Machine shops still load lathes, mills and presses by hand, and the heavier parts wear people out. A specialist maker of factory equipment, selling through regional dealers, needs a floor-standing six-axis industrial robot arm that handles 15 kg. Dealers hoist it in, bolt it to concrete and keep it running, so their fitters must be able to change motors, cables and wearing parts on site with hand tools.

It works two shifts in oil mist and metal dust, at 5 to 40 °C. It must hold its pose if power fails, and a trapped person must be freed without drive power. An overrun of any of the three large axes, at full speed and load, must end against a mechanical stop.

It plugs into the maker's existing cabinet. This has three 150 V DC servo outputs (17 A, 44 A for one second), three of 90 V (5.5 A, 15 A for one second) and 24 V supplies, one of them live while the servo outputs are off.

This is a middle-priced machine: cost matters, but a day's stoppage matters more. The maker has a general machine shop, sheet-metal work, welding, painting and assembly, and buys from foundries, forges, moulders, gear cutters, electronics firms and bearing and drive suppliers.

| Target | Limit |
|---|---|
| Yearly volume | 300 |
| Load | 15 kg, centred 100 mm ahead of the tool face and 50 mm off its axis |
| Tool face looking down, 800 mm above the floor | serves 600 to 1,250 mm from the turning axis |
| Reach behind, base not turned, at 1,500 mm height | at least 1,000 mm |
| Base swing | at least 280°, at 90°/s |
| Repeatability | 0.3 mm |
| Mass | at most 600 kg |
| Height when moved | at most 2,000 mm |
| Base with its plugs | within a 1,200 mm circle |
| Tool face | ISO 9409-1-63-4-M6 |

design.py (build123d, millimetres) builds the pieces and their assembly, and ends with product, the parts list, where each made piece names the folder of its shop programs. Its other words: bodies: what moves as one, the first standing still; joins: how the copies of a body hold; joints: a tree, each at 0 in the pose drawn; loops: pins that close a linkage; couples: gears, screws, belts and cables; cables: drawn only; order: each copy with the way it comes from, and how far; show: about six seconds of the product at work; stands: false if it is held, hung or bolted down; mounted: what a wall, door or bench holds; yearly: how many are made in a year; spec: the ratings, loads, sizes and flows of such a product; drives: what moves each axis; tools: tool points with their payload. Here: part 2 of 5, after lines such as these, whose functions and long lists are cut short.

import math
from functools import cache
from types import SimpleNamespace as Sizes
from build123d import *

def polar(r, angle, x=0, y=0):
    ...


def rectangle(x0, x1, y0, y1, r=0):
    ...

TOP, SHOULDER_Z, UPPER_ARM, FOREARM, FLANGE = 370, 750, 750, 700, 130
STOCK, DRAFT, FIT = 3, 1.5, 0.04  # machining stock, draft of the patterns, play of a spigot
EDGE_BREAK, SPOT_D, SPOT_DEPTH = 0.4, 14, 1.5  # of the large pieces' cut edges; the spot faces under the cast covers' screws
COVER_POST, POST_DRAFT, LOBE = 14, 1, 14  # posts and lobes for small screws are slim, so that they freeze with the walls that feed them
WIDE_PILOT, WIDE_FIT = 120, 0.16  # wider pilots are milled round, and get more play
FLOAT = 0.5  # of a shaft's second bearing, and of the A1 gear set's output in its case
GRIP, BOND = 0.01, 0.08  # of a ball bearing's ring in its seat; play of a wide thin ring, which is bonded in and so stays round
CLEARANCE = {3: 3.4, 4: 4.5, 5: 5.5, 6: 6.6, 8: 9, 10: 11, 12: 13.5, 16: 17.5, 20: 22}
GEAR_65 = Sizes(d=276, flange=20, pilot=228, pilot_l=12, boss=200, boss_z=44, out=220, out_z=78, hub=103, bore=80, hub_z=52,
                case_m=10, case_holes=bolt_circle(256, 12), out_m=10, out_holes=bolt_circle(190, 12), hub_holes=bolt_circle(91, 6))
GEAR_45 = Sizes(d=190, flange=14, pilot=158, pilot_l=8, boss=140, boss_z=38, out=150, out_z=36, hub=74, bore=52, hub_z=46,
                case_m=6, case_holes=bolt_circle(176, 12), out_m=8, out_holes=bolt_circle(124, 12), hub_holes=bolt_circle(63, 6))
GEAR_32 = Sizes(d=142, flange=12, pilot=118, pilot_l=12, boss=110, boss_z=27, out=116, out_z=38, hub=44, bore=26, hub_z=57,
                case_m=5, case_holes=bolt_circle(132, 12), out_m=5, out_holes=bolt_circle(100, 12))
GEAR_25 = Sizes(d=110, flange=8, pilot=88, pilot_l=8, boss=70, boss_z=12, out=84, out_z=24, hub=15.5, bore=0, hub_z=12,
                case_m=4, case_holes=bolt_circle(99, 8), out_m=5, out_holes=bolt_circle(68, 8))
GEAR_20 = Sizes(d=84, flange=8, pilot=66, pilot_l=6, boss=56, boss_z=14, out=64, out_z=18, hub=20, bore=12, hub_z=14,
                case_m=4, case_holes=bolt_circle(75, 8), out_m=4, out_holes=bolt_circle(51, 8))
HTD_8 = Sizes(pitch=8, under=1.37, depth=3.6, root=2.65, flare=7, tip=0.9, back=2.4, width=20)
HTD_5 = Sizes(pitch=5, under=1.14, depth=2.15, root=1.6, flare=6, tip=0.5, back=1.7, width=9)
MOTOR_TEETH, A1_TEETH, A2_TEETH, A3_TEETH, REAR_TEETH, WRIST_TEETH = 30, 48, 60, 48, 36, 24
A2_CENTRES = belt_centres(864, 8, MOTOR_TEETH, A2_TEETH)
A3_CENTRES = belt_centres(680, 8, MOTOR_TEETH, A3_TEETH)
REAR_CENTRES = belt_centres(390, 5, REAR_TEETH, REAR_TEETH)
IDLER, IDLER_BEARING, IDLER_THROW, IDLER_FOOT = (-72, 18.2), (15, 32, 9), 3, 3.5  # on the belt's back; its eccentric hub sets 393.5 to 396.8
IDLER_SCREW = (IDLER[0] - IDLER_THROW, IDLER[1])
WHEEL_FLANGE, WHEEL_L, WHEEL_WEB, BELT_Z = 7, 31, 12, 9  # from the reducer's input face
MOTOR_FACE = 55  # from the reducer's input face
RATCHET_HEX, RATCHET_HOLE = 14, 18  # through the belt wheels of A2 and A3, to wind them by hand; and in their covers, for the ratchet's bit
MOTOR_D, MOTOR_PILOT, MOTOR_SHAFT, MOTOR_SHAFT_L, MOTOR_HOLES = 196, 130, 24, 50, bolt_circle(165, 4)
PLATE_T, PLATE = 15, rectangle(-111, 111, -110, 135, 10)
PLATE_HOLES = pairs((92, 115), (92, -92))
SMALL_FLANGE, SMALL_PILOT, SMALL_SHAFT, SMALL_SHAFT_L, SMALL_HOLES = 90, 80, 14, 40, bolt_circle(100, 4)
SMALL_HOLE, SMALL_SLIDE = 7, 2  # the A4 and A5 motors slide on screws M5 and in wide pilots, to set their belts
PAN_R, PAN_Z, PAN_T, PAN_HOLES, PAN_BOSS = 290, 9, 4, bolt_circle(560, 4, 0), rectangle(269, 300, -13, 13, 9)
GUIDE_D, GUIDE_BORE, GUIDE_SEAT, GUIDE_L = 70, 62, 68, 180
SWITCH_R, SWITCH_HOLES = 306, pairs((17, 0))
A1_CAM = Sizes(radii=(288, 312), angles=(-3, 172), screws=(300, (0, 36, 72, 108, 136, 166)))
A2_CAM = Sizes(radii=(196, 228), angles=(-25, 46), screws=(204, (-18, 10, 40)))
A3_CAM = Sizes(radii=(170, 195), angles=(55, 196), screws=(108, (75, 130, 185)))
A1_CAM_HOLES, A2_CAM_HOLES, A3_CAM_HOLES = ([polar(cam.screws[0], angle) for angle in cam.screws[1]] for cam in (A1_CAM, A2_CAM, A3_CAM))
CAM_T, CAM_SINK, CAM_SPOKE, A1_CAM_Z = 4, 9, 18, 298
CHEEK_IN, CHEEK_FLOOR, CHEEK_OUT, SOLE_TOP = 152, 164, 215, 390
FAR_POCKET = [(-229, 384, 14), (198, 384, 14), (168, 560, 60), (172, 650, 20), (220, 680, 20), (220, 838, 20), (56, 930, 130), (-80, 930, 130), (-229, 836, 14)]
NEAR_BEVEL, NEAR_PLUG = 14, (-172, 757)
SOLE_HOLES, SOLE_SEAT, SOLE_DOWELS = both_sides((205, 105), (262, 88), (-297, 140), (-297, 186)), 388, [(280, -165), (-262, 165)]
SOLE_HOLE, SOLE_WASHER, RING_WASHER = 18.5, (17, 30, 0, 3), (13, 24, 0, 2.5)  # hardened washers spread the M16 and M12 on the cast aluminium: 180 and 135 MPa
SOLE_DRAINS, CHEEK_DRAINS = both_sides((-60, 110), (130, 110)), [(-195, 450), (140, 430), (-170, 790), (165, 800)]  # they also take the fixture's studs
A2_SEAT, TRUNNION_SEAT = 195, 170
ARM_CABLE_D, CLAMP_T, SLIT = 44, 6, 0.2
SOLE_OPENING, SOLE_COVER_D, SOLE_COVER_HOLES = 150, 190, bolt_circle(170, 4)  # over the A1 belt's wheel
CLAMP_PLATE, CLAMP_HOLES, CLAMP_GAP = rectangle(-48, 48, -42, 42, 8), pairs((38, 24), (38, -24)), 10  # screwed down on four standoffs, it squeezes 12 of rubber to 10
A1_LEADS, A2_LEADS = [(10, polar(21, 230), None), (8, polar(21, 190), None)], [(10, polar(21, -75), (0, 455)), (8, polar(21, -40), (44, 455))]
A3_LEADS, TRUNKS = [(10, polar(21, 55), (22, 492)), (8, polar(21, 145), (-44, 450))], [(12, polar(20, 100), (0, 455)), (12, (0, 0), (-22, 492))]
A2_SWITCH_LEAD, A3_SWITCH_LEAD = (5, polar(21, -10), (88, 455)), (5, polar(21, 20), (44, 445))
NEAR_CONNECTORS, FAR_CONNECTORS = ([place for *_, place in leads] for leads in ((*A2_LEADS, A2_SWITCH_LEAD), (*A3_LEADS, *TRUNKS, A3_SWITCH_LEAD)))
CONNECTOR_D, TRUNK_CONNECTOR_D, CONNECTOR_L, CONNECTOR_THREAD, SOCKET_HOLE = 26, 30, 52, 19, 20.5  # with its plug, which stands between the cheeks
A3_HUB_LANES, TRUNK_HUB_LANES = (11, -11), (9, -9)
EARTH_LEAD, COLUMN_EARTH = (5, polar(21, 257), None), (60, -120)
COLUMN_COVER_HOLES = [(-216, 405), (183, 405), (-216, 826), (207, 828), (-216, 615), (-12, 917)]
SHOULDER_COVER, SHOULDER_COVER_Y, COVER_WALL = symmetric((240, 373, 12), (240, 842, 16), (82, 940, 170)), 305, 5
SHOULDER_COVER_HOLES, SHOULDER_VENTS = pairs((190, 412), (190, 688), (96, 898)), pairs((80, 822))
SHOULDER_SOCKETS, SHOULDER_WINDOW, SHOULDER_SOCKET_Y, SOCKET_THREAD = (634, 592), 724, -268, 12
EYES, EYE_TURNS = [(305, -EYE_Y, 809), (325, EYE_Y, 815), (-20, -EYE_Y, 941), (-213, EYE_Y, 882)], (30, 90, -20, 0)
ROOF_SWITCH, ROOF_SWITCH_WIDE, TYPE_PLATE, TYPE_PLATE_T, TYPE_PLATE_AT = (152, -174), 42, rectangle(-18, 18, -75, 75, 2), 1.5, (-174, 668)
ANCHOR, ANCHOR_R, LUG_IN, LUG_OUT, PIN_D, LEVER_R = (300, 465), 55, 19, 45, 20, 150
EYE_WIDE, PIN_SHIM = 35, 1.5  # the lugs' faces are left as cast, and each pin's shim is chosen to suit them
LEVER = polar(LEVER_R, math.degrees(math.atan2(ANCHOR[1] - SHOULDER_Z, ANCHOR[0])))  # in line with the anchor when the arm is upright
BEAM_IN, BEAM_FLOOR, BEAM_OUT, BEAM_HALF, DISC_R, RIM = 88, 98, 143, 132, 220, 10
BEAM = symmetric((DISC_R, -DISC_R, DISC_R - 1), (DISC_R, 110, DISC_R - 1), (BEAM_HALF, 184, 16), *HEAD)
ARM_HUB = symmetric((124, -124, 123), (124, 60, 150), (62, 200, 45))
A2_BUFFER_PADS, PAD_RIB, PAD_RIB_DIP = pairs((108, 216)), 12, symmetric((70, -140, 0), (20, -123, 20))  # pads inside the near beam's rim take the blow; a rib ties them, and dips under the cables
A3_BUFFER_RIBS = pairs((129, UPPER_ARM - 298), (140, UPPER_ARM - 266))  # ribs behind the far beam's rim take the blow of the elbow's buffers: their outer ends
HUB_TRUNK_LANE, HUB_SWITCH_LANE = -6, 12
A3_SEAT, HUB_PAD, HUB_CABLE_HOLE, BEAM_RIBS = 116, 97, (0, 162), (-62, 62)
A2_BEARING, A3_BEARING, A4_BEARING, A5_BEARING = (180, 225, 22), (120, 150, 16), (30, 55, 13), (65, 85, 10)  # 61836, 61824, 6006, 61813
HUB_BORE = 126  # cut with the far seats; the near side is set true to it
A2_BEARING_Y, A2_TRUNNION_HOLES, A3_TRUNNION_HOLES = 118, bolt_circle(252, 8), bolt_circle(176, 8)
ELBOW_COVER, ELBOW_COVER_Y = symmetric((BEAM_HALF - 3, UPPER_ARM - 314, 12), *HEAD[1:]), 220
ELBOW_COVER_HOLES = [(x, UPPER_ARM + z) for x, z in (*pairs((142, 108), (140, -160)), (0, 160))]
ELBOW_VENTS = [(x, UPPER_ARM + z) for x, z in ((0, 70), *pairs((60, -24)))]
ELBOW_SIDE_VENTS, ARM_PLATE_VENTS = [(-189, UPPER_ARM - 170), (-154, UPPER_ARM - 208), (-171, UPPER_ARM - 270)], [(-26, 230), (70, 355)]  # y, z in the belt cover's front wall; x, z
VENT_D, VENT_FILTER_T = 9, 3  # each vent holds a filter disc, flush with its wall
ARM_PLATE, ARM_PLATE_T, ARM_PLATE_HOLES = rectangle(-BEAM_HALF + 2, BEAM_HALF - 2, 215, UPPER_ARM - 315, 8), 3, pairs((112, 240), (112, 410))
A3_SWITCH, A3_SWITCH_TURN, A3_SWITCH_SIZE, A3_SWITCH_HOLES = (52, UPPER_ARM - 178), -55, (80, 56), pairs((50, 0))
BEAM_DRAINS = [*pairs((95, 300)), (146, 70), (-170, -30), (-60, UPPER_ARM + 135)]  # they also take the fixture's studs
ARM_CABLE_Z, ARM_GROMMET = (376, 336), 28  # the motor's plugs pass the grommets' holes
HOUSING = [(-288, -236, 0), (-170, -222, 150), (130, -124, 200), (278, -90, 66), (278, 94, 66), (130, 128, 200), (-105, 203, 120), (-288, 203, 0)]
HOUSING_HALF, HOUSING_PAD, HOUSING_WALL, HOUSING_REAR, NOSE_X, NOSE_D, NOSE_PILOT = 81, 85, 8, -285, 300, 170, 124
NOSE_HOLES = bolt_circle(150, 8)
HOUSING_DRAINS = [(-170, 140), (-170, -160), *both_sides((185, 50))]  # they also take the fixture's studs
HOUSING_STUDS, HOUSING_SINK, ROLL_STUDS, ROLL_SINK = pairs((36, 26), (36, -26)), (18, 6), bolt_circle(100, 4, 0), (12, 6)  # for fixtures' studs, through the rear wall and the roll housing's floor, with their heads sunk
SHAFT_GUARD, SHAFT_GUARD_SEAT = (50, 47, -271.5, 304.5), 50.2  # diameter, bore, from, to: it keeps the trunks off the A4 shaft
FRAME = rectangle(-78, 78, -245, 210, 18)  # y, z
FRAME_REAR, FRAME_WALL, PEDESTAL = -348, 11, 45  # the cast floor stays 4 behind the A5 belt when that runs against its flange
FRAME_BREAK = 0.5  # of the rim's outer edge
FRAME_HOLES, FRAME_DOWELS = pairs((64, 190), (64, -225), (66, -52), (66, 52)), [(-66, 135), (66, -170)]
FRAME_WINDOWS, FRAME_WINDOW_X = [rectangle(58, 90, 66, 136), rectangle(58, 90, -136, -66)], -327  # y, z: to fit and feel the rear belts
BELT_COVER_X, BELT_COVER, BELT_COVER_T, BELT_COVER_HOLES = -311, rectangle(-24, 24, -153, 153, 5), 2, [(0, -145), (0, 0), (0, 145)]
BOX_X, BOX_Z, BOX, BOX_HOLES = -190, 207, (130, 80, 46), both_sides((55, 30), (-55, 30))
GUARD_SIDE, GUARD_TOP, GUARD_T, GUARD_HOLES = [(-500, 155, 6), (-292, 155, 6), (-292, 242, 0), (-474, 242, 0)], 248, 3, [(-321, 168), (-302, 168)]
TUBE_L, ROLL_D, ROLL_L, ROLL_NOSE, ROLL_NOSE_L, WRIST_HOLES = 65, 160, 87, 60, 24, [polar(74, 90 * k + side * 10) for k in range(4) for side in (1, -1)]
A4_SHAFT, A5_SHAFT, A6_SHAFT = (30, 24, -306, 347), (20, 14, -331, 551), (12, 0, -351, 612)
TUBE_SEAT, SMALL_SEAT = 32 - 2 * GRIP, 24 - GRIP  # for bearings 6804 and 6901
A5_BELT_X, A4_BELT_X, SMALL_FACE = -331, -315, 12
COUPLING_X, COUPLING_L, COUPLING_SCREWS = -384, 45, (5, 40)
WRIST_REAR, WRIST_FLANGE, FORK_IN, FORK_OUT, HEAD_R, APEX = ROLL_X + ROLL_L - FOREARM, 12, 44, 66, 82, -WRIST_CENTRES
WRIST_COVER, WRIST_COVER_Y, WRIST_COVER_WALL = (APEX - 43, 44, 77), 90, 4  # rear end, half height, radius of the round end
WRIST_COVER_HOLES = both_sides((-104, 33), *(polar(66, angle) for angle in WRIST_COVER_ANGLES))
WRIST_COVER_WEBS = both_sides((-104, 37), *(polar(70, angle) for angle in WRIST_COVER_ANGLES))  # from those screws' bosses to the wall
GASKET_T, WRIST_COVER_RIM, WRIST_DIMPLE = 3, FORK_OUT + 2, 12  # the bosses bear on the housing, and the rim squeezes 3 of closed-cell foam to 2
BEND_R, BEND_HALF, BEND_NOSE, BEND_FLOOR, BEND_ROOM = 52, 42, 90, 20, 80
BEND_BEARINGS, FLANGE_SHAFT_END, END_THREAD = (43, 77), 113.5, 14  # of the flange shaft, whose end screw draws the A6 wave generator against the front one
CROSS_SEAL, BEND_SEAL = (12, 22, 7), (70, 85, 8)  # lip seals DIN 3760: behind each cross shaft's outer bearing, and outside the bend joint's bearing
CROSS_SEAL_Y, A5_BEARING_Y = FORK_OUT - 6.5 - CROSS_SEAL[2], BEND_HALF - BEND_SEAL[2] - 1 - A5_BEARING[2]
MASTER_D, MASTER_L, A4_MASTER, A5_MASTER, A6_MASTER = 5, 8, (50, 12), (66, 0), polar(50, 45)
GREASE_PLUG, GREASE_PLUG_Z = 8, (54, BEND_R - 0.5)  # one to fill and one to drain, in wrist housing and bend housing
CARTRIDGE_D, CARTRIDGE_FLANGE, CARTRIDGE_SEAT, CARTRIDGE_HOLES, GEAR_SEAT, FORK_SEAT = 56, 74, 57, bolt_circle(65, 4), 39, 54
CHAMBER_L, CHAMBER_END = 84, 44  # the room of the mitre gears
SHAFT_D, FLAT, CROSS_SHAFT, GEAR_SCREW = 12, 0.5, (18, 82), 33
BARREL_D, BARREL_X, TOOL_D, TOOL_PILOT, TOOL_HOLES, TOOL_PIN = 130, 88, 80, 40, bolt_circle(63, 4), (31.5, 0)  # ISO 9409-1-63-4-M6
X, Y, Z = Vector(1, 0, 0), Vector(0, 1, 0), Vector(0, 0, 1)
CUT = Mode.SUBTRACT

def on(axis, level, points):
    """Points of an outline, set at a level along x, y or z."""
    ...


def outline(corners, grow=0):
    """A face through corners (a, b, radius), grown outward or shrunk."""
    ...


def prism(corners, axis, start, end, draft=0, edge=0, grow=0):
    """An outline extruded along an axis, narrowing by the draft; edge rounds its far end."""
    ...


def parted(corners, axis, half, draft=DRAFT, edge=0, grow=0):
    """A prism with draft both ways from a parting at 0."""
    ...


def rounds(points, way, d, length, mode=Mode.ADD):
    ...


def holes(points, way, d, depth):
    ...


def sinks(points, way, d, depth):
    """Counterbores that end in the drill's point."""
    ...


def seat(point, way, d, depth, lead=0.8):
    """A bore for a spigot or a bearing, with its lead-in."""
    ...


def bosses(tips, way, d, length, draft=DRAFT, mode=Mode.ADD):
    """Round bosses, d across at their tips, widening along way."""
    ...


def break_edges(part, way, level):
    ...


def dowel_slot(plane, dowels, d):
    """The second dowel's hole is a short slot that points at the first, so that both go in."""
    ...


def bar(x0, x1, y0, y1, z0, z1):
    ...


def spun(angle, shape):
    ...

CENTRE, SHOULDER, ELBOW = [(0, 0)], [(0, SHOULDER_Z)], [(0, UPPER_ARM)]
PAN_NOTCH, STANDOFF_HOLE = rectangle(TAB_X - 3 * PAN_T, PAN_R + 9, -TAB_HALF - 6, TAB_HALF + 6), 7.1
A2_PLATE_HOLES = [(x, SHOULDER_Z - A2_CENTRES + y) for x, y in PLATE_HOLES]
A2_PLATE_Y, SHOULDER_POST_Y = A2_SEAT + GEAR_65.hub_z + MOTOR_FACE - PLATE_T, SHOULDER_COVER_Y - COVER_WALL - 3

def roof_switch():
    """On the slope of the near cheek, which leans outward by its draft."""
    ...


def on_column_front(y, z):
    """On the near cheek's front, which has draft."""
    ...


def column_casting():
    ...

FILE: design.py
def make_column():
    with BuildPart() as column:
        add(column_casting())
        add(bar(-400, 400, -400, 400, TOP - 9, TOP), mode=CUT)
        holes(on("y", -A2_SEAT, SHOULDER), -Y, GEAR_65.d + 2, STOCK)
        holes(on("y", TRUNNION_SEAT, SHOULDER), Y, 280, STOCK)
        holes(on("y", -A2_PLATE_Y, A2_PLATE_HOLES), -Y, 28, STOCK)
        holes(on("y", -SHOULDER_POST_Y, SHOULDER_COVER_HOLES), -Y, 20, STOCK)
        seat((0, -A2_SEAT, SHOULDER_Z), Y, GEAR_65.pilot, A2_SEAT - CHEEK_IN)
        seat((0, TRUNNION_SEAT, SHOULDER_Z), -Y, GEAR_65.pilot, TRUNNION_SEAT - CHEEK_IN)
        holes(on("y", -A2_SEAT, [(x, SHOULDER_Z + z) for x, z in GEAR_65.case_holes]), Y, 10, 25)
        holes(on("y", TRUNNION_SEAT, [(x, SHOULDER_Z + z) for x, z in A2_TRUNNION_HOLES]), -Y, 8, 20)
        holes(on("y", -A2_PLATE_Y, A2_PLATE_HOLES), Y, 10, 25)
        holes(on("y", -SHOULDER_POST_Y, SHOULDER_COVER_HOLES), Y, 6, 15)
        holes(on("y", CHEEK_OUT, COLUMN_COVER_HOLES), -Y, 6, 14)
        holes(on("y", -CHEEK_IN, NEAR_CONNECTORS), -Y, SOCKET_HOLE, 13)
        holes(on("y", CHEEK_IN, FAR_CONNECTORS), Y, SOCKET_HOLE, 13)
        holes(on("y", -LUG_OUT, [ANCHOR]), Y, PIN_D, 2 * LUG_OUT)
        holes(on("z", TOP, SOLE_HOLES), Z, SOLE_HOLE, SOLE_TOP - TOP)
        holes(on("z", SOLE_SEAT, SOLE_HOLES), Z, SOLE_WASHER[1] + 1, 4)
        holes(on("z", TOP, SOLE_DOWELS[:1]), Z, 12, 14)
        extrude(dowel_slot(Plane.XY.offset(TOP), SOLE_DOWELS, 12), 14, dir=Z, mode=CUT)
        holes(on("z", TOP, SOLE_DRAINS), Z, 7, SOLE_TOP - TOP)
        holes(on("z", SOLE_TOP, [COLUMN_EARTH, *SOLE_COVER_HOLES]), -Z, 6, 12)
        front = Plane(on_column_front(*NEAR_PLUG))
        holes([front.origin], -front.z_dir, 18, 17)
        holes(on("y", -CHEEK_FLOOR, CHEEK_DRAINS), Y, 7, 2 * CHEEK_FLOOR)
        holes(EYES, Z, 44, 8)
        holes(EYES, -Z, 20, 34)
        roof = Plane(roof_switch())
        holes([roof.from_local_coords((x * 2.5, y)) for x, y in SWITCH_HOLES], -roof.z_dir, 5, 10)
        holes([roof.origin], -roof.z_dir, 8, 26)
    return column.part


def make_sole_cover():
    with BuildPart() as cover:
        rounds([(0, 0, 0)], Z, SOLE_COVER_D, PAN_T)
        holes([(0, 0, 0)], Z, GUIDE_BORE, PAN_T)
        holes(on("z", 0, CLAMP_HOLES), Z, STANDOFF_HOLE, PAN_T)
        holes(on("z", 0, SOLE_COVER_HOLES), Z, 7.5, PAN_T)
    return cover.part


def make_clamp_plate():
    with BuildPart() as plate:
        extrude(outline(CLAMP_PLATE), PAN_T)
        holes([(0, 0, 0)], Z, GUIDE_BORE, PAN_T)
        holes(on("z", 0, CLAMP_HOLES), Z, CLEARANCE[5], PAN_T)
    return plate.part


# Rubber discs: diameter, thickness, and each cable's diameter and lane. The first just fills the room between its standoffs, the others are 1 wider than their holes
SOLE_CLAMP = 83, 12, [(d, lane) for d, lane, _ in (*TRUNKS, *A1_LEADS, *A2_LEADS, *A3_LEADS, A2_SWITCH_LEAD, A3_SWITCH_LEAD, EARTH_LEAD)]
NEAR_HUB_CLAMP = ARM_CABLE_D + 1, CLAMP_T, [(d, (x, 0)) for (d, *_), x in zip(A3_LEADS, A3_HUB_LANES)]
FAR_HUB_CLAMP = ARM_CABLE_D + 1, CLAMP_T, [*((d, (x, HUB_TRUNK_LANE)) for (d, *_), x in zip(TRUNKS, TRUNK_HUB_LANES)), (A3_SWITCH_LEAD[0], (0, HUB_SWITCH_LANE))]
BOX_CLAMP = ARM_CABLE_D + 1, CLAMP_T, [(d, (x, 0)) for (d, *_), x in zip(TRUNKS, TRUNK_HUB_LANES)]


def slit_angle(lane, lanes):
    """Straight out from each cable; the middle one's slit runs through the first cable's hole."""
    x, y = lane if any(lane) else lanes[0][1]
    return math.degrees(math.atan2(y, x))


def cable_clamp(d, thick, lanes):
    """Slit, so that it goes round cables that have their plugs on; squeezed, it shuts and grips each one."""
    with BuildPart() as clamp:
        rounds([(0, 0, 0)], Z, d, thick)
        for across, lane in lanes:
            holes(on("z", 0, [lane]), Z, across, thick)
            add(spun(slit_angle(lane, lanes), bar(math.hypot(*lane), d, -SLIT / 2, SLIT / 2, 0, thick)), mode=CUT)
    return clamp.part


def make_sole_cable_clamp():
    return cable_clamp(*SOLE_CLAMP)


def make_near_hub_cable_clamp():
    return cable_clamp(*NEAR_HUB_CLAMP)


def make_far_hub_cable_clamp():
    return cable_clamp(*FAR_HUB_CLAMP)


def make_box_cable_clamp():
    return cable_clamp(*BOX_CLAMP)


def homing_cam(cam, screws, broken=False):
    """A flat arc about its axis, with a spoke to each screw that lies inside it"""
    (inner, outer), (start, end), (r, angles) = cam.radii, cam.angles, cam.screws
    with BuildPart() as plate:
        revolve(spun(start, Plane.XZ * outline(rectangle(inner, outer, 0, CAM_T))), Axis.Z, end - start)
        if r < inner:
            add([spun(angle, prism(rectangle(r - CAM_SPOKE / 2, outer - 5, -CAM_SPOKE / 2, CAM_SPOKE / 2, 6), "z", 0, CAM_T)) for angle in angles])
        if broken:
            break_edges(plate.part, Z, CAM_T)
            break_edges(plate.part, -Z, 0)
        for point in on("z", CAM_T, screws):
            seat(point, -Z, CLEARANCE[4], CAM_T, (CAM_SINK - CLEARANCE[4]) / 2)
    return plate.part


def turned_over(cam, screws):
    """For a cam whose face looks the other way."""
    return Sizes(radii=cam.radii, angles=[-angle for angle in reversed(cam.angles)], screws=(cam.screws[0], [-angle for angle in cam.screws[1]])), [(x, -y) for x, y in screws]


CAMS = {"A1": turned_over(A1_CAM, A1_CAM_HOLES), "A2": (A2_CAM, A2_CAM_HOLES), "A3": turned_over(A3_CAM, A3_CAM_HOLES)}


def make_a1_homing_cam():
    return homing_cam(*CAMS["A1"])


def make_a2_homing_cam():
    return homing_cam(*CAMS["A2"])


def make_a3_homing_cam():
    return homing_cam(*CAMS["A3"], broken=True)


def cover(corners, rim, face, screws, wall=COVER_WALL, edge=14):
    """A cast tray along y, with pads inside its face."""
    way = math.copysign(1, face)
    add(prism(corners, "y", rim, face, DRAFT, edge))
    add(prism(corners, "y", rim, face - way * wall, DRAFT, edge - wall, -wall), mode=CUT)
    bosses(on("y", face - way * (wall + 3), screws), Y * way, 20, 4, 10)


def cover_screw_holes(face, screws):
    """Spot-faced, so that each head bears on a cut seat."""
    inward = Y * -math.copysign(1, face)
    holes(on("y", face, screws), inward, 7.5, 9)
    for point in on("y", face, screws):
        seat(point, inward, SPOT_D, SPOT_DEPTH, EDGE_BREAK)


def motor_window(z, face):
    add(prism([(x, z + y, r) for x, y, r in PLATE], "y", face, face + 20, 1, grow=2), mode=CUT)


@cache
def shoulder_cover_casting():
    with BuildPart() as tray:
        cover(SHOULDER_COVER, -CHEEK_OUT - 1, -SHOULDER_COVER_Y, SHOULDER_COVER_HOLES)
        motor_window(SHOULDER_Z - A2_CENTRES, -SHOULDER_COVER_Y)
    return tray.part


def shoulder_sockets(levels=SHOULDER_SOCKETS):
    """On the cover's front wall, square to it."""
    lean = math.tan(math.radians(DRAFT))
    x = SHOULDER_COVER[0][0] + (SHOULDER_SOCKET_Y + CHEEK_OUT + 1) * lean
    return [Plane((x, SHOULDER_SOCKET_Y, z), Vector(-lean, -1, 0), Vector(1, -lean, 0)) for z in levels]


def make_shoulder_cover():
    with BuildPart() as tray:
        add(shoulder_cover_casting())
        cover_screw_holes(-SHOULDER_COVER_Y, SHOULDER_COVER_HOLES)
        holes(on("y", -SHOULDER_COVER_Y, SHOULDER_VENTS), Y, VENT_D, 6)
        holes(on("y", -SHOULDER_COVER_Y, SHOULDER), Y, RATCHET_HOLE, 6)
        for socket in shoulder_sockets():
            holes([socket.origin], -socket.z_dir, SOCKET_HOLE, 6)
        window, = shoulder_sockets([SHOULDER_WINDOW])
        holes([window.origin], -window.z_dir, 18, 6)
    return tray.part


def make_type_plate():
    with BuildPart() as plate:
        extrude(outline(TYPE_PLATE), TYPE_PLATE_T)
    return plate.part


def make_column_cover():
    with BuildPart() as plate:
        extrude(outline(FAR_POCKET, 9), ARM_PLATE_T)
        chamfer(plate.edges().filter_by(Plane.XY), EDGE_BREAK)
        holes(on("z", 0, COLUMN_COVER_HOLES), Z, 7.5, ARM_PLATE_T)
    return plate.part


# ---- Upper arm
A3_PLATE_HOLES = [(x, UPPER_ARM - A3_CENTRES + y) for x, y in PLATE_HOLES]
A3_PLATE_Y, ELBOW_POST_Y = A3_SEAT + GEAR_45.hub_z + MOTOR_FACE - PLATE_T, ELBOW_COVER_Y - COVER_WALL - 3
A2_OUTPUT_Y, A3_OUTPUT_Y = A2_SEAT - GEAR_65.out_z, A3_SEAT - GEAR_45.out_z
A3_SWITCH_PLACE = Plane((A3_SWITCH[0], BEAM_FLOOR, A3_SWITCH[1]), X.rotate(Axis.Y, -A3_SWITCH_TURN), Y)


def rim_lobe(side, reach):
    """Round a screw at the origin, and along +x into the beam's rim"""
    half = LOBE / 2
    return prism([(-half, -half, half - 1), (reach, -half, 0), (reach, half, 0), (-half, half, half - 1)], "y", side * (BEAM_FLOOR - 1), side * BEAM_OUT, POST_DRAFT, grow=0.5)


@cache
def upper_arm_casting():
    with BuildPart() as arm:
        for side in (1, -1):
            add(prism(BEAM, "y", side * BEAM_IN, side * BEAM_OUT, DRAFT, 3))
            # Each beam is a ribbed tray
            add(prism(BEAM, "y", side * BEAM_OUT, side * BEAM_FLOOR, 2, 4, -RIM), mode=CUT)
            add([prism(rectangle(x - 5, x + 5, 100, 490, 4), "y", side * (BEAM_FLOOR - 1), side * 118, 2) for x in BEAM_RIBS])
            add([Pos(x, 0, z) * Rot(0, 180 * (x < 0), 0) * rim_lobe(side, BEAM_HALF - RIM / 2 - abs(x)) for x, z in ARM_PLATE_HOLES])
            bosses(on("y", side * (ELBOW_POST_Y + STOCK), ELBOW_COVER_HOLES), Y * -side, COVER_POST, ELBOW_POST_Y - BEAM_IN, POST_DRAFT)
            bosses(on("y", side * (A3_SEAT + STOCK), ELBOW), Y * -side, GEAR_45.d + 6, A3_SEAT - BEAM_IN)
            bosses(on("y", side * BEAM_IN, ELBOW), Y * side, GEAR_45.pilot - 8, 35, DRAFT, CUT)
        add([Rot(0, -angle, 0) * Pos(A2_CAM.screws[0], 0, 0) * rim_lobe(-1, DISC_R - RIM / 2 - A2_CAM.screws[0]) for angle in A2_CAM.screws[1]])
        bosses(on("y", -A3_PLATE_Y - STOCK, A3_PLATE_HOLES), Y, 26, A3_PLATE_Y - BEAM_IN)
        bosses(on("y", -BEAM_OUT + 3, A2_BUFFER_PADS), Y, 40, BEAM_OUT - BEAM_FLOOR)
        half, level = A2_BUFFER_PADS[0]
        add(prism(rectangle(-half, half, level - PAD_RIB / 2, level + PAD_RIB / 2), "y", 1 - BEAM_FLOOR, 5 - BEAM_OUT, DRAFT).cut(prism(PAD_RIB_DIP, "z", level - PAD_RIB, level + PAD_RIB)))
        add([prism(rectangle(math.copysign(BEAM_RIBS[1] - 8, x), x, z - 4, z + 4, 3), "y", BEAM_FLOOR - 1, BEAM_OUT - 5, DRAFT) for x, z in A3_BUFFER_RIBS])
        bosses(on("y", -A2_OUTPUT_Y - 5, CENTRE), Y, 244, A2_OUTPUT_Y - BEAM_IN)
        bosses(on("y", A2_BEARING_Y + A2_BEARING[2], CENTRE), -Y, 250, 45)
        add(prism(ARM_HUB, "y", -BEAM_IN, BEAM_IN))
        lever = Pos(LEVER[0], 0, LEVER[1]) * Rot(0, -math.degrees(math.atan2(LEVER[1], LEVER[0])), 0)
        add([lever * prism([(-42, -52, 0), (26, -22, 22), (26, 22, 22), (-42, 52, 0)], "y", side * LUG_IN, side * LUG_OUT) for side in (1, -1)])
        add(prism(ARM_HUB, "y", -BEAM_IN + 2, BEAM_IN - 2, grow=-11), mode=CUT)
        holes(on("y", -HUB_PAD + STOCK, CENTRE), Y, 212, 2 * HUB_PAD)
        holes(on("y", 0, CENTRE), Y, 212, BEAM_OUT)
        holes(on("y", 0, CENTRE), -Y, HUB_BORE - 2 * STOCK, BEAM_OUT)
    return arm.part


def arm_grommets():
    lean = math.tan(math.radians(DRAFT))
    return [(Vector(-BEAM_HALF + 34 * lean, -BEAM_IN - 34, z), Vector(-1, -lean, 0).normalized()) for z in ARM_CABLE_Z]


def make_upper_arm():
    with BuildPart() as arm:
        add(upper_arm_casting())
        seat((0, -A2_OUTPUT_Y - 5, 0), Y, GEAR_65.out, 5)
        holes(on("y", -HUB_PAD, CENTRE), Y, 209, STOCK)
        holes(on("y", -HUB_PAD, CENTRE), -Y, HUB_BORE, 25)
        holes(on("y", -HUB_PAD, GEAR_65.out_holes), -Y, CLEARANCE[10], 25)
        seat((0, A2_BEARING_Y + A2_BEARING[2], 0), -Y, A2_BEARING[1] + BOND, A2_BEARING[2])
        holes(on("y", -LUG_OUT, [LEVER]), Y, PIN_D, 2 * LUG_OUT)
        holes(on("y", -A3_PLATE_Y, A3_PLATE_HOLES), -Y, 28, STOCK)
        holes(on("y", -A3_PLATE_Y, A3_PLATE_HOLES), Y, 10, 25)
        holes(on("y", -BEAM_OUT, A2_CAM_HOLES), Y, 4, 10)
        holes(on("y", -BEAM_FLOOR, BEAM_DRAINS), Y, 7, 2 * BEAM_FLOOR)
        for side, pattern in ((-1, GEAR_45.case_holes), (1, A3_TRUNNION_HOLES)):
            holes(on("y", side * A3_SEAT, ELBOW), Y * side, GEAR_45.d + (2 if side < 0 else 10), STOCK)
            seat((0, side * A3_SEAT, UPPER_ARM), Y * -side, GEAR_45.pilot, A3_SEAT - BEAM_IN)
            holes(on("y", side * A3_SEAT, [(x, UPPER_ARM + z) for x, z in pattern]), Y * -side, 6, 20)
            holes(on("y", side * ELBOW_POST_Y, ELBOW_COVER_HOLES), Y * side, 20, STOCK)
            holes(on("y", side * ELBOW_POST_Y, ELBOW_COVER_HOLES), Y * -side, 6, 16)
            holes(on("y", side * BEAM_OUT, ARM_PLATE_HOLES), Y * -side, 6, 14)
            holes(on("y", side * (BEAM_IN - 3), [HUB_CABLE_HOLE]), Y * side, ARM_CABLE_D, 14)
            holes(on("y", side * BEAM_IN, [LEVER]), Y * side, 32, 11)  # for the balancer's pin and its screw
        a, b = A3_SWITCH_SIZE
        add(A3_SWITCH_PLACE * prism(rectangle(-a / 2, a / 2, -b / 2, b / 2, 10), "z", 0, -11), mode=CUT)
        holes([A3_SWITCH_PLACE.from_local_coords(p) for p in A3_SWITCH_HOLES], -Y, 5, 11)
        for point, out in arm_grommets():
            holes([point + out], -out, ARM_GROMMET, 14)
    return arm.part


@cache
def elbow_cover_casting(side):
    with BuildPart() as tray:
        cover(ELBOW_COVER, side * (BEAM_OUT + 1), side * ELBOW_COVER_Y, ELBOW_COVER_HOLES)
        if side < 0:
            motor_window(UPPER_ARM - A3_CENTRES, -ELBOW_COVER_Y)
    return tray.part


def belt_window():
    """On the cover's front corner, square to the wall."""
    corner, lean = outline(ELBOW_COVER).edges().filter_by(GeomType.CIRCLE).sort_by(Axis.X)[-1], math.tan(math.radians(DRAFT))
    (x, z), (a, b) = tuple(corner @ 0.3)[:2], tuple((corner @ 0.3 - corner.arc_center).normalized())[:2]
    return Vector(x, -BEAM_OUT - 23, z) - Vector(a, 0, b) * 22 * lean, Vector(a, -lean, b).normalized()


def elbow_side_vents():
    """On the cover's slanted front wall, square to it."""
    (x0, z0, _), (x1, z1, _), lean = *ELBOW_COVER[:2], math.tan(math.radians(DRAFT))
    out = Y.cross(Vector(x1 - x0, 0, z1 - z0)).normalized()
    return [Vector(x0 + (x1 - x0) * (z - z0) / (z1 - z0), y, z) + out * (y + BEAM_OUT + 1) * lean for y, z in ELBOW_SIDE_VENTS], (out - Y * lean).normalized()


def make_elbow_belt_cover():
    with BuildPart() as tray:
        add(elbow_cover_casting(-1))
        cover_screw_holes(-ELBOW_COVER_Y, ELBOW_COVER_HOLES)
        holes(on("y", -ELBOW_COVER_Y, ELBOW_VENTS), Y, VENT_D, 6)
        holes(on("y", -ELBOW_COVER_Y, ELBOW), Y, RATCHET_HOLE, 6)
        point, out = belt_window()
        holes([point + out], -out, 18, 8)
        points, out = elbow_side_vents()
        rounds([p - out * 6 for p in points], out, VENT_D, 8, CUT)
        holes(points, -out, 6, 6)
    return tray.part


def make_elbow_cable_cover():
    with BuildPart() as tray:
        add(elbow_cover_casting(1))
        cover_screw_holes(ELBOW_COVER_Y, ELBOW_COVER_HOLES)
    return tray.part


def make_arm_plate():
    with BuildPart() as plate:
        extrude(outline(ARM_PLATE), ARM_PLATE_T)
        holes(on("z", 0, ARM_PLATE_HOLES), Z, 7.5, ARM_PLATE_T)
        holes(on("z", 0, ARM_PLATE_VENTS), Z, VENT_D, ARM_PLATE_T)
    return plate.part


def make_motor_plate():
    """The motor stands on z = 0."""
    with BuildPart() as plate:
        extrude(outline(PLATE), -PLATE_T)
        seat((0, 0, 0), -Z, MOTOR_PILOT, PLATE_T)
        holes(on("z", 0, PLATE_HOLES), -Z, 12, PLATE_T)  # wide, to set the belt's tension
        holes(on("z", 0, MOTOR_HOLES), -Z, CLEARANCE[8], PLATE_T)
        holes(on("z", -PLATE_T, MOTOR_HOLES), Z, 15, 8.5)
    return plate.part


# ---- Forearm
HOUSING_PAD_IN, A3_BEARING_Y = 66, HOUSING_PAD - A3_BEARING[2]
HOUSING_WINDOWS = [rectangle(-42, 42, 62, 165, 15), rectangle(-42, 42, -195, -62, 15)]  # y, z


@cache
def forearm_housing_casting():
    with BuildPart() as housing:
        long = [(x - 60 * (not r), z, r) for x, z, r in HOUSING]
        add(parted(long, "y", HOUSING_HALF, DRAFT, 44) & bar(HOUSING_REAR + 5, 400, -99, 99, -300, 300))
        add(parted(rectangle(HOUSING_REAR - STOCK - 2, HOUSING_REAR + 20, FRAME[0][1] - 2, FRAME[2][1] + 2, 4), "y", FRAME[1][0], DRAFT))
        add(parted(rectangle(BOX_X - 68, BOX_X + 68, 180, BOX_Z + STOCK + 1, 8), "y", 42, 2, 5))
        rounds([(220, 0, 0)], X, NOSE_D - 14, 60)
        add(parted(rectangle(NOSE_X - 26, NOSE_X + STOCK + 2, -99, 99), "y", 99, DRAFT) & Solid.make_cylinder(NOSE_D / 2, 50, Plane((260, 0, 0), z_dir=X)))
        for side in (1, -1):
            bosses(on("y", side * (HOUSING_PAD + STOCK * (side > 0)), CENTRE), Y * -side, 184, 40, 3)
        # The room for the shafts, with pads for the reducer, the bearing and the junction box
        room = parted(long, "y", HOUSING_HALF - HOUSING_WALL, DRAFT, 36, -HOUSING_WALL) & bar(HOUSING_REAR + 20, 240, -99, 99, -300, 300)
        pads = [Solid.make_cone(80, 92, 30, Plane((0, side * y, 0), z_dir=Y * side)) for side, y in ((-1, HOUSING_PAD_IN - STOCK), (1, 58))]
        add(room.cut(*pads, bar(BOX_X - 66, BOX_X + 66, -40, 40, 190, 220)), mode=CUT)
        holes([(200, 0, 0)], X, NOSE_PILOT - 10, 110)
        holes(on("y", 0, CENTRE), Y, 142, 90)
        holes(on("y", 0, CENTRE), -Y, 84, 90)
        add([prism(window, "x", HOUSING_REAR - 9, HOUSING_REAR + 21) for window in HOUSING_WINDOWS], mode=CUT)
    return housing.part

def make_forearm_housing():
    with BuildPart() as housing:
        add(forearm_housing_casting())
        add([bar(HOUSING_REAR - 9, HOUSING_REAR, -99, 99, -300, 300), bar(NOSE_X, NOSE_X + 9, -99, 99, -99, 99)], mode=CUT)
        add([bar(-300, 300, HOUSING_PAD, 99, -99, 99), bar(BOX_X - 70, BOX_X + 70, -45, 45, BOX_Z, 220)], mode=CUT)
        for out, level in ((-X, -HOUSING_REAR), (X, NOSE_X), (Y, HOUSING_PAD)):
            break_edges(housing.part, out, level)
        seat((0, -HOUSING_PAD, 0), Y, GEAR_45.out, HOUSING_PAD - A3_OUTPUT_Y)
        holes(on("y", -HOUSING_PAD_IN, CENTRE), Y, 139, STOCK)
        holes(on("y", -HOUSING_PAD_IN, GEAR_45.out_holes), -Y, CLEARANCE[8], 16)
        seat((0, HOUSING_PAD, 0), -Y, A3_BEARING[1] + BOND, A3_BEARING[2])
        holes(on("y", HOUSING_HALF, A3_CAM_HOLES), -Y, 4, HOUSING_WALL)
        seat((NOSE_X, 0, 0), -X, NOSE_PILOT, 6)
        holes(on("x", NOSE_X, NOSE_HOLES), -X, 8, 17)
        seat((HOUSING_REAR, 0, 0), X, A4_BEARING[1] - GRIP, A4_BEARING[2])
        holes([(HOUSING_REAR, 0, 0)], X, SHAFT_GUARD_SEAT, 21)
        holes(on("y", -HOUSING_HALF, HOUSING_DRAINS), Y, 7, 2 * HOUSING_HALF)
        holes(on("x", HOUSING_REAR, HOUSING_STUDS), X, 7, 21)
        sinks(on("x", HOUSING_REAR, HOUSING_STUDS), X, *HOUSING_SINK)
        holes(on("x", HOUSING_REAR, FRAME_HOLES), X, 8, 22)
        holes(on("x", HOUSING_REAR, FRAME_DOWELS), X, 10, 12)
        holes([(BOX_X, 0, BOX_Z)], -Z, ARM_CABLE_D, 18)
        holes(on("z", BOX_Z, [(BOX_X + x, y) for x, y in BOX_HOLES]), -Z, 5, 11)
    return housing.part


SMALL_MOTORS = [(FRAME_REAR, -REAR_CENTRES), (FRAME_REAR, REAR_CENTRES), (FRAME_REAR - PEDESTAL, 0)]  # x, z of A4, A5, A6


@cache
def motor_frame_casting():
    with BuildPart() as frame:
        add(prism(FRAME, "x", HOUSING_REAR + STOCK, FRAME_REAR + 2, 1, 4))
        add(prism(FRAME, "x", HOUSING_REAR + STOCK, FRAME_REAR + FRAME_WALL + 2, 2, 4, -8), mode=CUT)
        bosses(on("x", HOUSING_REAR + STOCK, FRAME_HOLES + FRAME_DOWELS), -X, 20, 55, 1)
        bosses(on("x", FRAME_REAR - STOCK, FRAME_HOLES), X, 19, 8, 5)
        for x, z in SMALL_MOTORS:
            add(prism(rectangle(-48, 48, z - 48, z + 48, 8), "x", FRAME_REAR + 3, x - STOCK, DRAFT))
            bosses([(x - STOCK, 0, z)], X, SMALL_PILOT - 10, FRAME_REAR - x + 20, DRAFT, CUT)
        add([prism(window, "x", HOUSING_REAR + STOCK, FRAME_WINDOW_X, 2) for window in FRAME_WINDOWS], mode=CUT)
    return frame.part


def guard_screws():
    return [Vector(x, side * (FRAME[1][0] + 0.2), z) for side in (1, -1) for x, z in GUARD_HOLES]


BELT_COVER_PLACE = Plane((BELT_COVER_X, FRAME[1][0] - (HOUSING_REAR + STOCK - BELT_COVER_X) * math.tan(math.radians(1)), 0), X.rotate(Axis.Z, 1), Y.rotate(Axis.Z, 1))


def make_motor_frame():
    with BuildPart() as frame:
        add(motor_frame_casting())
        add(bar(HOUSING_REAR - 1, HOUSING_REAR + 9, -99, 99, -300, 300).cut(prism(FRAME, "x", HOUSING_REAR - 1, HOUSING_REAR, 45, grow=1 - FRAME_BREAK)), mode=CUT)
        holes(on("x", FRAME_REAR, FRAME_HOLES), -X, 21, STOCK)
        for x, z in SMALL_MOTORS:
            add(bar(x - STOCK, x, -49, 49, z - 49, z + 49), mode=CUT)
        for level in (-FRAME_REAR, PEDESTAL - FRAME_REAR):
            break_edges(frame.part, -X, level)
        for x, z in SMALL_MOTORS:
            seat((x, 0, z), X, SMALL_PILOT + SMALL_SLIDE * bool(z), FRAME_REAR - x + 20)
            holes(on("x", x, [(a, z + b) for a, b in SMALL_HOLES]), X, 5 if z else 6, 15)
        holes(on("x", FRAME_REAR, FRAME_HOLES), X, CLEARANCE[8], HOUSING_REAR - FRAME_REAR)
        holes(on("x", HOUSING_REAR, FRAME_DOWELS[:1]), -X, 10, 14)
        extrude(dowel_slot(Plane.YZ.offset(HOUSING_REAR), FRAME_DOWELS, 10), 14, dir=-X, mode=CUT)
        holes([(COUPLING_X + COUPLING_SCREWS[0], 30, 0)], Y, 11, 20)  # for the hex key of the coupling's screw
        for point in guard_screws():
            holes([point], Y * -math.copysign(1, point.Y), 6, 12)
        holes([BELT_COVER_PLACE.from_local_coords(point) for point in BELT_COVER_HOLES], -BELT_COVER_PLACE.z_dir, 6, 12)
    return frame.part


def make_rear_belt_cover():
    with BuildPart() as plate:
        extrude(outline(BELT_COVER), BELT_COVER_T)
        chamfer(plate.edges().filter_by(Plane.XY), EDGE_BREAK)
        holes(on("z", 0, BELT_COVER_HOLES), Z, 7.5, BELT_COVER_T)
    return plate.part


GUARD_HALF = FRAME[1][0] - 0.15


def make_cable_guard():
    with BuildPart() as guard:
        add(prism([(-GUARD_HALF - GUARD_T, 100, 0), (GUARD_HALF + GUARD_T, 100, 0), (GUARD_HALF + GUARD_T, GUARD_TOP, 6), (-GUARD_HALF - GUARD_T, GUARD_TOP, 6)], "x", -520, -280))
        add(prism([(-GUARD_HALF, 90, 0), (GUARD_HALF, 90, 0), (GUARD_HALF, GUARD_TOP - GUARD_T, 3), (-GUARD_HALF, GUARD_TOP - GUARD_T, 3)], "x", -520, -280), mode=CUT)
        add(prism(GUARD_SIDE[:2] + [(x, GUARD_TOP + 1, 0) for x, *_ in GUARD_SIDE[2:]] + GUARD_SIDE[3:], "y", -99, 99), mode=Mode.INTERSECT)
        holes(on("y", -99, GUARD_HOLES), Y, 7.5, 198)
    return guard.part


# ---- Wrist
@cache
def wrist_housing_casting():
    with BuildPart() as wrist:
        rear = WRIST_REAR + WRIST_FLANGE
        add(prism([(rear - 4, -63, 0), (-50, -43, 0), (-50, 43, 0), (rear - 4, 63, 0)], "y", -75, 75))
        rounds([(0, -75, 0)], Y, 2 * HEAD_R, 150)
        fillet(wrist.edges().filter_by(Axis.Y).filter_by_position(Axis.X, -80, -55), 14)
        add(prism(wrist_cover_outline(), "y", -75, 75, grow=2))  # a seat for the whole of each cover's rim
        add(parted(rectangle(rear - 9, 99, -FORK_OUT - STOCK - 1.5, FORK_OUT + STOCK + 1.5), "z", 99, 1), mode=Mode.INTERSECT)
        add(Solid.make_cone(ROLL_D / 2 - 1, 130, 310, Plane((rear - 5, 0, 0), z_dir=X)), mode=Mode.INTERSECT)
        add(parted(rectangle(WRIST_REAR - STOCK - 2, rear + 2, -99, 99), "z", 99, 1) & Solid.make_cylinder(ROLL_D / 2 + 1, 40, Plane((WRIST_REAR - 9, 0, 0), z_dir=X)))
        # The fork, with the nose of the gear chamber standing in it
        slot = [prism(rectangle(-124, 120, -FORK_IN - 1.8, FORK_IN + 1.8, 6), "z", side * 99, 0, 1) for side in (1, -1)]
        nose = prism([(-130, -54, 0), (-102, -35, 10), (-77, -33, 6), (-76, 0, 0), (-77, 33, 6), (-102, 35, 10), (-130, 54, 0)], "y", -60, 60)
        add(slot[0].fuse(slot[1]).cut(nose), mode=CUT)
        holes([(WRIST_REAR - 9, 0, 0)], X, ROLL_NOSE - 6, CHAMBER_L + 6)
        holes([(APEX, 0, 0)], X, CHAMBER_END - 6, GEAR_SEAT - STOCK)
        holes([(APEX, -75, 0)], Y, CARTRIDGE_D - 6, 150)
    return wrist.part


def make_wrist_housing():
    with BuildPart() as wrist:
        add(wrist_housing_casting())
        rear = WRIST_REAR + WRIST_FLANGE
        add(bar(WRIST_REAR - 9, WRIST_REAR, -99, 99, -99, 99), mode=CUT)
        seat((WRIST_REAR, 0, 0), X, ROLL_NOSE, CHAMBER_L)
        holes([(APEX, 0, 0)], X, CHAMBER_END, GEAR_SEAT)
        seat((APEX + GEAR_SEAT, 0, 0), X, SMALL_SEAT, 6, 0.5)
        holes([(APEX + GEAR_SEAT, 0, 0)], X, 20, 10)
        holes(on("x", WRIST_REAR, WRIST_HOLES), X, CLEARANCE[6], WRIST_FLANGE + 3)
        for side in (1, -1):
            add([bar(rear, 99, side * FORK_OUT, side * 99, -99, 99), bar(rear, rear + 4, -99, 99, side * 64, side * 99)], mode=CUT)
            holes([(0, side * FORK_OUT, 0)], Y * -side, GEAR_25.d + 1, FORK_OUT - FORK_SEAT)
            seat((0, side * FORK_SEAT, 0), Y * -side, GEAR_25.pilot, 12, 0.5)
            holes(on("y", side * FORK_SEAT, GEAR_25.case_holes), Y * -side, 4, 12)
            holes([(APEX, side * FORK_OUT, 0)], Y * -side, CARTRIDGE_FLANGE + 1, FORK_OUT - CARTRIDGE_SEAT)
            seat((APEX, side * CARTRIDGE_SEAT, 0), Y * -side, CARTRIDGE_D, CARTRIDGE_SEAT, 0.8)
            holes(on("y", side * CARTRIDGE_SEAT, [(APEX + x, z) for x, z in CARTRIDGE_HOLES]), Y * -side, 4, 9)
            holes(on("y", side * FORK_OUT, WRIST_COVER_HOLES), Y * -side, 4, 12)
            holes([(IDLER_SCREW[0], side * FORK_OUT, -side * IDLER_SCREW[1])], Y * -side, 5, 14)
        holes(on("y", FORK_OUT, [A5_MASTER]), -Y, MASTER_D, FORK_OUT - FORK_IN)
        holes([(APEX, 0, -HEAD_R)], Z, GREASE_PLUG, 2 * HEAD_R)
    return wrist.part


def wrist_cover_outline():
    rear, half, r = WRIST_COVER
    corner = r / math.cos(math.radians(30))
    upper = [(*polar(corner, 30), r - 0.2), (0, corner, r - 0.2), ((half - corner) / math.tan(math.radians(30)), half, 30), (rear, half, 36)]
    return upper + [(x, -z, r) for x, z, r in reversed(upper)]


@cache
def wrist_cover_casting():
    with BuildPart() as tray:
        add(prism(wrist_cover_outline(), "y", -WRIST_COVER_RIM, -WRIST_COVER_Y, 2, 7))
        add(prism(wrist_cover_outline(), "y", -WRIST_COVER_RIM, -WRIST_COVER_Y + WRIST_COVER_WALL, 2, 3, -WRIST_COVER_WALL), mode=CUT)
        bosses(on("y", -FORK_OUT, WRIST_COVER_HOLES), -Y, 12, WRIST_COVER_Y - FORK_OUT - 3, 2)
        bosses(on("y", -WRIST_COVER_RIM, WRIST_COVER_WEBS), -Y, 7, WRIST_COVER_Y - WRIST_COVER_RIM - 3, 2)
        bosses([(0, -WRIST_COVER_Y - 5, 0)], Y, 56, 6, 20)
        bosses([(0, -WRIST_COVER_Y - 1, 0)], Y, 44, 6, 20, CUT)
        bosses([(0, -WRIST_COVER_Y + 1, 0)], -Y, WRIST_DIMPLE + 5, 3, 20)
        bosses([(0, -WRIST_COVER_Y - 3, 0)], -Y, WRIST_DIMPLE, 3, 20, CUT)
    return tray.part


def make_wrist_cover():
    with BuildPart() as tray:
        add(wrist_cover_casting())
        holes(on("y", -FORK_OUT, WRIST_COVER_HOLES), -Y, CLEARANCE[4], 30)
    return tray.part


def make_wrist_gasket():
    with BuildPart() as gasket:
        extrude(outline(wrist_cover_outline()), GASKET_T)
        extrude(outline(wrist_cover_outline(), -WRIST_COVER_WALL), GASKET_T, mode=CUT)
    return gasket.part


A5_OUTPUT_Y = FORK_SEAT - GEAR_25.out_z


def make_bend_housing():
    with BuildPart() as bend:
        with BuildSketch(Plane.XZ) as side:
            Circle(BEND_R)
            Rectangle(BEND_NOSE, 2 * BEND_HALF, align=(Align.MIN, Align.CENTER))
            fillet(side.vertices().filter_by_position(Axis.X, 20, 40), 12)
        extrude(amount=BEND_HALF, both=True)
        # Seats of both reducers, the far bearing and its seal, the A5 input's inner bearing and the flange shaft
        seat((0, -BEND_HALF, 0), Y, GEAR_25.out, BEND_HALF - A5_OUTPUT_Y, 0.5)
        seat((0, BEND_HALF, 0), -Y, A5_BEARING[1] - GRIP, BEND_HALF - A5_BEARING_Y, 0.5)
        holes([(0, BEND_HALF, 0)], -Y, BEND_ROOM, BEND_HALF + BEND_FLOOR)
        holes(on("y", -BEND_FLOOR, GEAR_25.out_holes), -Y, CLEARANCE[5], 11)
        seat((0, -A5_OUTPUT_Y, 0), Y, SMALL_SEAT, 6 + FLOAT, 0.5)
        holes([(0, -A5_OUTPUT_Y, 0)], Y, 20, 7.5)
        seat((BEND_NOSE, 0, 0), -X, GEAR_20.boss, 6.2, 0.5)
        seat((BEND_NOSE - 6.2, 0, 0), -X, SMALL_SEAT, BEND_NOSE - 6.2 - BEND_BEARINGS[0], 0.5)
        holes([(BEND_NOSE, 0, 0)], -X, 20, 55)
        holes(on("x", BEND_NOSE, GEAR_20.case_holes), -X, 4, 10)
        holes(on("y", BEND_HALF, [A5_MASTER]), -Y, MASTER_D, MASTER_L)
        holes(on("x", BEND_NOSE, [A6_MASTER]), -X, MASTER_D, MASTER_L)
        holes([(0, 0, -BEND_R)], Z, GREASE_PLUG, 2 * BEND_R)
    return bend.part


# ---- Turned pieces and shafts, but for forearm tube, roll housing and tool flange
def off(d, play=FIT):
    """Radius of a spigot that slides into a bore d."""
    return (d - play) / 2


def main_pilot(d):
    """The same for the pilots of reducers, trunnions and forearm tube."""
    return off(d, WIDE_FIT if d > WIDE_PILOT else FIT)


def trunnion_profile(flange, thick, pilot, pilot_l, bearing, shoulder_z, bore):
    journal, _, width = bearing
    return [(bore / 2, thick, 2), (bore / 2, -shoulder_z - width, 2), (off(journal, -GRIP), -shoulder_z - width, 1), (off(journal, -GRIP), FLOAT - shoulder_z), (journal / 2 + 4, FLOAT - shoulder_z),
            (journal / 2 + 4, -pilot_l), (main_pilot(pilot), -pilot_l, 1), (main_pilot(pilot), 0), (flange / 2, 0, 0.5), (flange / 2, thick, 1)]


def ring_groove(d, z):
    """For an O-ring of 2 on a spigot d, going up in z."""
    return [(off(d), z - 1.3), (d / 2 - 1.6, z - 1.3), (d / 2 - 1.6, z + 1.35), (off(d), z + 1.35)]


def shaft_seats(zero):
    """Bores of a cross shaft's two bearings and of its seal, going down in z."""
    r, seal, inner, outer, floor = SMALL_SEAT / 2, CROSS_SEAL[1] / 2, GEAR_SEAT - zero, FORK_OUT - zero, CROSS_SEAL_Y - zero
    return [(17, outer, 0.5), (r, outer, 0.5), (r, outer - 6), (seal, outer - 6, 0.3), (seal, floor), (10, floor), (10, inner + 6), (r, inner + 6), (r, inner, 0.5)]


def tip_radius(belt, teeth):
    return round((belt.pitch * teeth / math.pi - belt.under) / 2, 2)


def wheel_profile(gear, teeth):
    tip = tip_radius(HTD_8, teeth)
    return [(gear.bore / 2 - 3, WHEEL_WEB, 0.5), (gear.bore / 2 - 3, -4, 0.5), (off(gear.bore), -4, 0.5), (off(gear.bore), 0), (round(tip) + 4, 0, 0.5), (round(tip) + 4, WHEEL_FLANGE, 0.5),
            (tip, WHEEL_FLANGE), (tip, WHEEL_L), (round(tip) - 9, WHEEL_L, 0.5), (round(tip) - 9, WHEEL_WEB)]


MOTOR_TIP, REAR_TIP, WRIST_TIP = tip_radius(HTD_8, MOTOR_TEETH), tip_radius(HTD_5, REAR_TEETH), tip_radius(HTD_5, WRIST_TEETH)
A2_FLANGE, A3_FLANGE, CARTRIDGE_T, CARTRIDGE_RING, ROLL_RING, PIN_HEAD = 14, 12, 5, -7, ROLL_L + 8, 5
GUIDE_TUBE = [(GUIDE_BORE / 2, GUIDE_L, 1.5), (GUIDE_BORE / 2, 0, 1), (off(GUIDE_SEAT, -0.08), 0, 0.8), (off(GUIDE_SEAT, -0.08), 20), (GUIDE_D / 2, 20), (GUIDE_D / 2, GUIDE_L, 0.5)]
SHOULDER_TRUNNION = trunnion_profile(272, A2_FLANGE, GEAR_65.pilot, TRUNNION_SEAT - CHEEK_IN, A2_BEARING, TRUNNION_SEAT - A2_BEARING_Y - A2_BEARING[2], 150)
ELBOW_TRUNNION = trunnion_profile(192, A3_FLANGE, GEAR_45.pilot, A3_SEAT - BEAM_IN, A3_BEARING, A3_SEAT - HOUSING_PAD, 96)
JOURNAL_END, SEAL_LAND = A5_BEARING_Y - FORK_SEAT, A5_BEARING_Y + A5_BEARING[2] + FLOAT - FORK_SEAT
WRIST_TRUNNION = [*shaft_seats(FORK_SEAT), (15, GEAR_SEAT - FORK_SEAT), (15, JOURNAL_END, 0.5), (off(A5_BEARING[0], -GRIP), JOURNAL_END, 1), (off(A5_BEARING[0], -GRIP), SEAL_LAND), (BEND_SEAL[0] / 2, SEAL_LAND, 1),
                  (BEND_SEAL[0] / 2, -9), (off(GEAR_25.pilot), -9, 1), (off(GEAR_25.pilot), 0), (GEAR_25.d / 2, 0, 0.5), (GEAR_25.d / 2, GEAR_25.flange, 1), (17, GEAR_25.flange)]
CARTRIDGE = [*shaft_seats(CARTRIDGE_SEAT), (off(CARTRIDGE_D), GEAR_SEAT - CARTRIDGE_SEAT, 1), *ring_groove(CARTRIDGE_D, CARTRIDGE_RING),
             (off(CARTRIDGE_D), 0), (CARTRIDGE_FLANGE / 2, 0, 0.5), (CARTRIDGE_FLANGE / 2, CARTRIDGE_T, 0.5), (17, CARTRIDGE_T)]
MAIN_PULLEY = [(MOTOR_SHAFT / 2, 48, 0.5), (MOTOR_SHAFT / 2, 4, 0.5), (25, 4, 1), (25, 21), (42, 21, 0.5), (42, 24, 0.5), (MOTOR_TIP, 24), (MOTOR_TIP, 48)]
REAR_PULLEY = [(SMALL_SHAFT / 2, 10 + SMALL_FACE, 0.5), (SMALL_SHAFT / 2, 0, 0.5), (16, 0, 0.5), (16, 8), (31, 8), (31, 10), (REAR_TIP, 10), (REAR_TIP, 10 + SMALL_FACE)]
A5_PULLEY = [(A5_SHAFT[0] / 2, 14, 0.5), (A5_SHAFT[0] / 2, -1), (SMALL_SEAT / 2, -1), (SMALL_SEAT / 2, -7, 0.5), (17, -7, 0.5), (17, 0), (REAR_TIP, 0), (REAR_TIP, SMALL_FACE), (31, SMALL_FACE), (31, 14)]  # its boss holds the A6 shaft's rear bearing
A4_PULLEY = [(A4_SHAFT[0] / 2, 28, 0.5), (A4_SHAFT[0] / 2, 7), (TUBE_SEAT / 2, 7), (TUBE_SEAT / 2, 0, 0.5), (REAR_TIP, 0), (REAR_TIP, SMALL_FACE), (31, SMALL_FACE), (31, 14), (24, 14), (24, 28, 0.5)]
WRIST_PULLEY = [(SHAFT_D / 2, 16, 0.3), (SHAFT_D / 2, 0, 0.3), (7.7, 0), (7.7, 1), (21, 1), (21, 3), (WRIST_TIP, 3), (WRIST_TIP, 3 + SMALL_FACE), (7.7, 3 + SMALL_FACE), (7.7, 16)]
IDLER_H = IDLER_FOOT + IDLER_BEARING[2]
IDLER_HUB = [(0, IDLER_H), (0, 0), (9.5, 0, 0.3), (9.5, IDLER_FOOT), (off(IDLER_BEARING[0], -GRIP), IDLER_FOOT), (off(IDLER_BEARING[0], -GRIP), IDLER_H, 0.3)]
FOREARM_TUBE = [(GEAR_32.boss / 2, TUBE_L, 0.8), (GEAR_32.boss / 2, 10), (22, 10), (22, 5), (SHAFT_GUARD_SEAT / 2, 5), (SHAFT_GUARD_SEAT / 2, -5, 2), (main_pilot(NOSE_PILOT), -5, 0.8), (main_pilot(NOSE_PILOT), 0), (NOSE_D / 2, 0, 2), (NOSE_D / 2, TUBE_L, 1.5)]
ROLL_HOUSING = [(TUBE_SEAT / 2, ROLL_L + ROLL_NOSE_L, 0.5), (TUBE_SEAT / 2, ROLL_L + ROLL_NOSE_L - 7), (12.5, ROLL_L + ROLL_NOSE_L - 7), (12.5, 7), (15, 7), (15, 0, 0.5), (GEAR_32.out / 2, 0), (GEAR_32.out / 2, -4, 0.5), (73, -4),
                (73, -37, 0.5), (ROLL_D / 2, -37, 2), (ROLL_D / 2, ROLL_L, 1), (off(ROLL_NOSE), ROLL_L), *ring_groove(ROLL_NOSE, ROLL_RING), (off(ROLL_NOSE), ROLL_L + ROLL_NOSE_L, 1)]
TOOL_T = FLANGE - BEND_NOSE - GEAR_20.flange - GEAR_20.out_z
TOOL_FLANGE = [(TOOL_PILOT / 2, TOOL_T, 0.5), (TOOL_PILOT / 2, TOOL_T - 6), (12.5, TOOL_T - 6), (12.5, 0), (GEAR_20.out / 2, 0), (GEAR_20.out / 2, -3, 0.5), (BARREL_D / 2 - 4, -3), (BARREL_D / 2 - 4, BARREL_X - FLANGE + TOOL_T, 0.5),
               (BARREL_D / 2, BARREL_X - FLANGE + TOOL_T, 0.5), (BARREL_D / 2, TOOL_T - 5, 1.5), (TOOL_D / 2, TOOL_T - 5), (TOOL_D / 2, TOOL_T, 0.5)]
FLANGE_SHAFT = [(0, FLANGE_SHAFT_END), (0, 14), (SHAFT_D / 2, 14, 0.5), (SHAFT_D / 2, 40), (off(SHAFT_D, -GRIP), 42), (off(SHAFT_D, -GRIP), BEND_BEARINGS[0] + 6), (7.5, BEND_BEARINGS[0] + 6), (7.5, BEND_BEARINGS[1]),
                (off(SHAFT_D, -GRIP), BEND_BEARINGS[1]), (off(SHAFT_D, -GRIP), 83), (SHAFT_D / 2, 84), (SHAFT_D / 2, FLANGE_SHAFT_END, 0.5)]
PIN_L, PIN_THREAD = 2 * LUG_OUT + PIN_SHIM, 22
BALANCER_PIN = [(0, PIN_HEAD), (0, -PIN_L), (off(PIN_D), -PIN_L, 1), (off(PIN_D), -2), (PIN_D / 2 - 0.3, -2), (PIN_D / 2 - 0.3, 0), (off(PIN_D), 0),
                (14, 0), (14, PIN_HEAD, 1)]  # undercut, so that its head lies flat
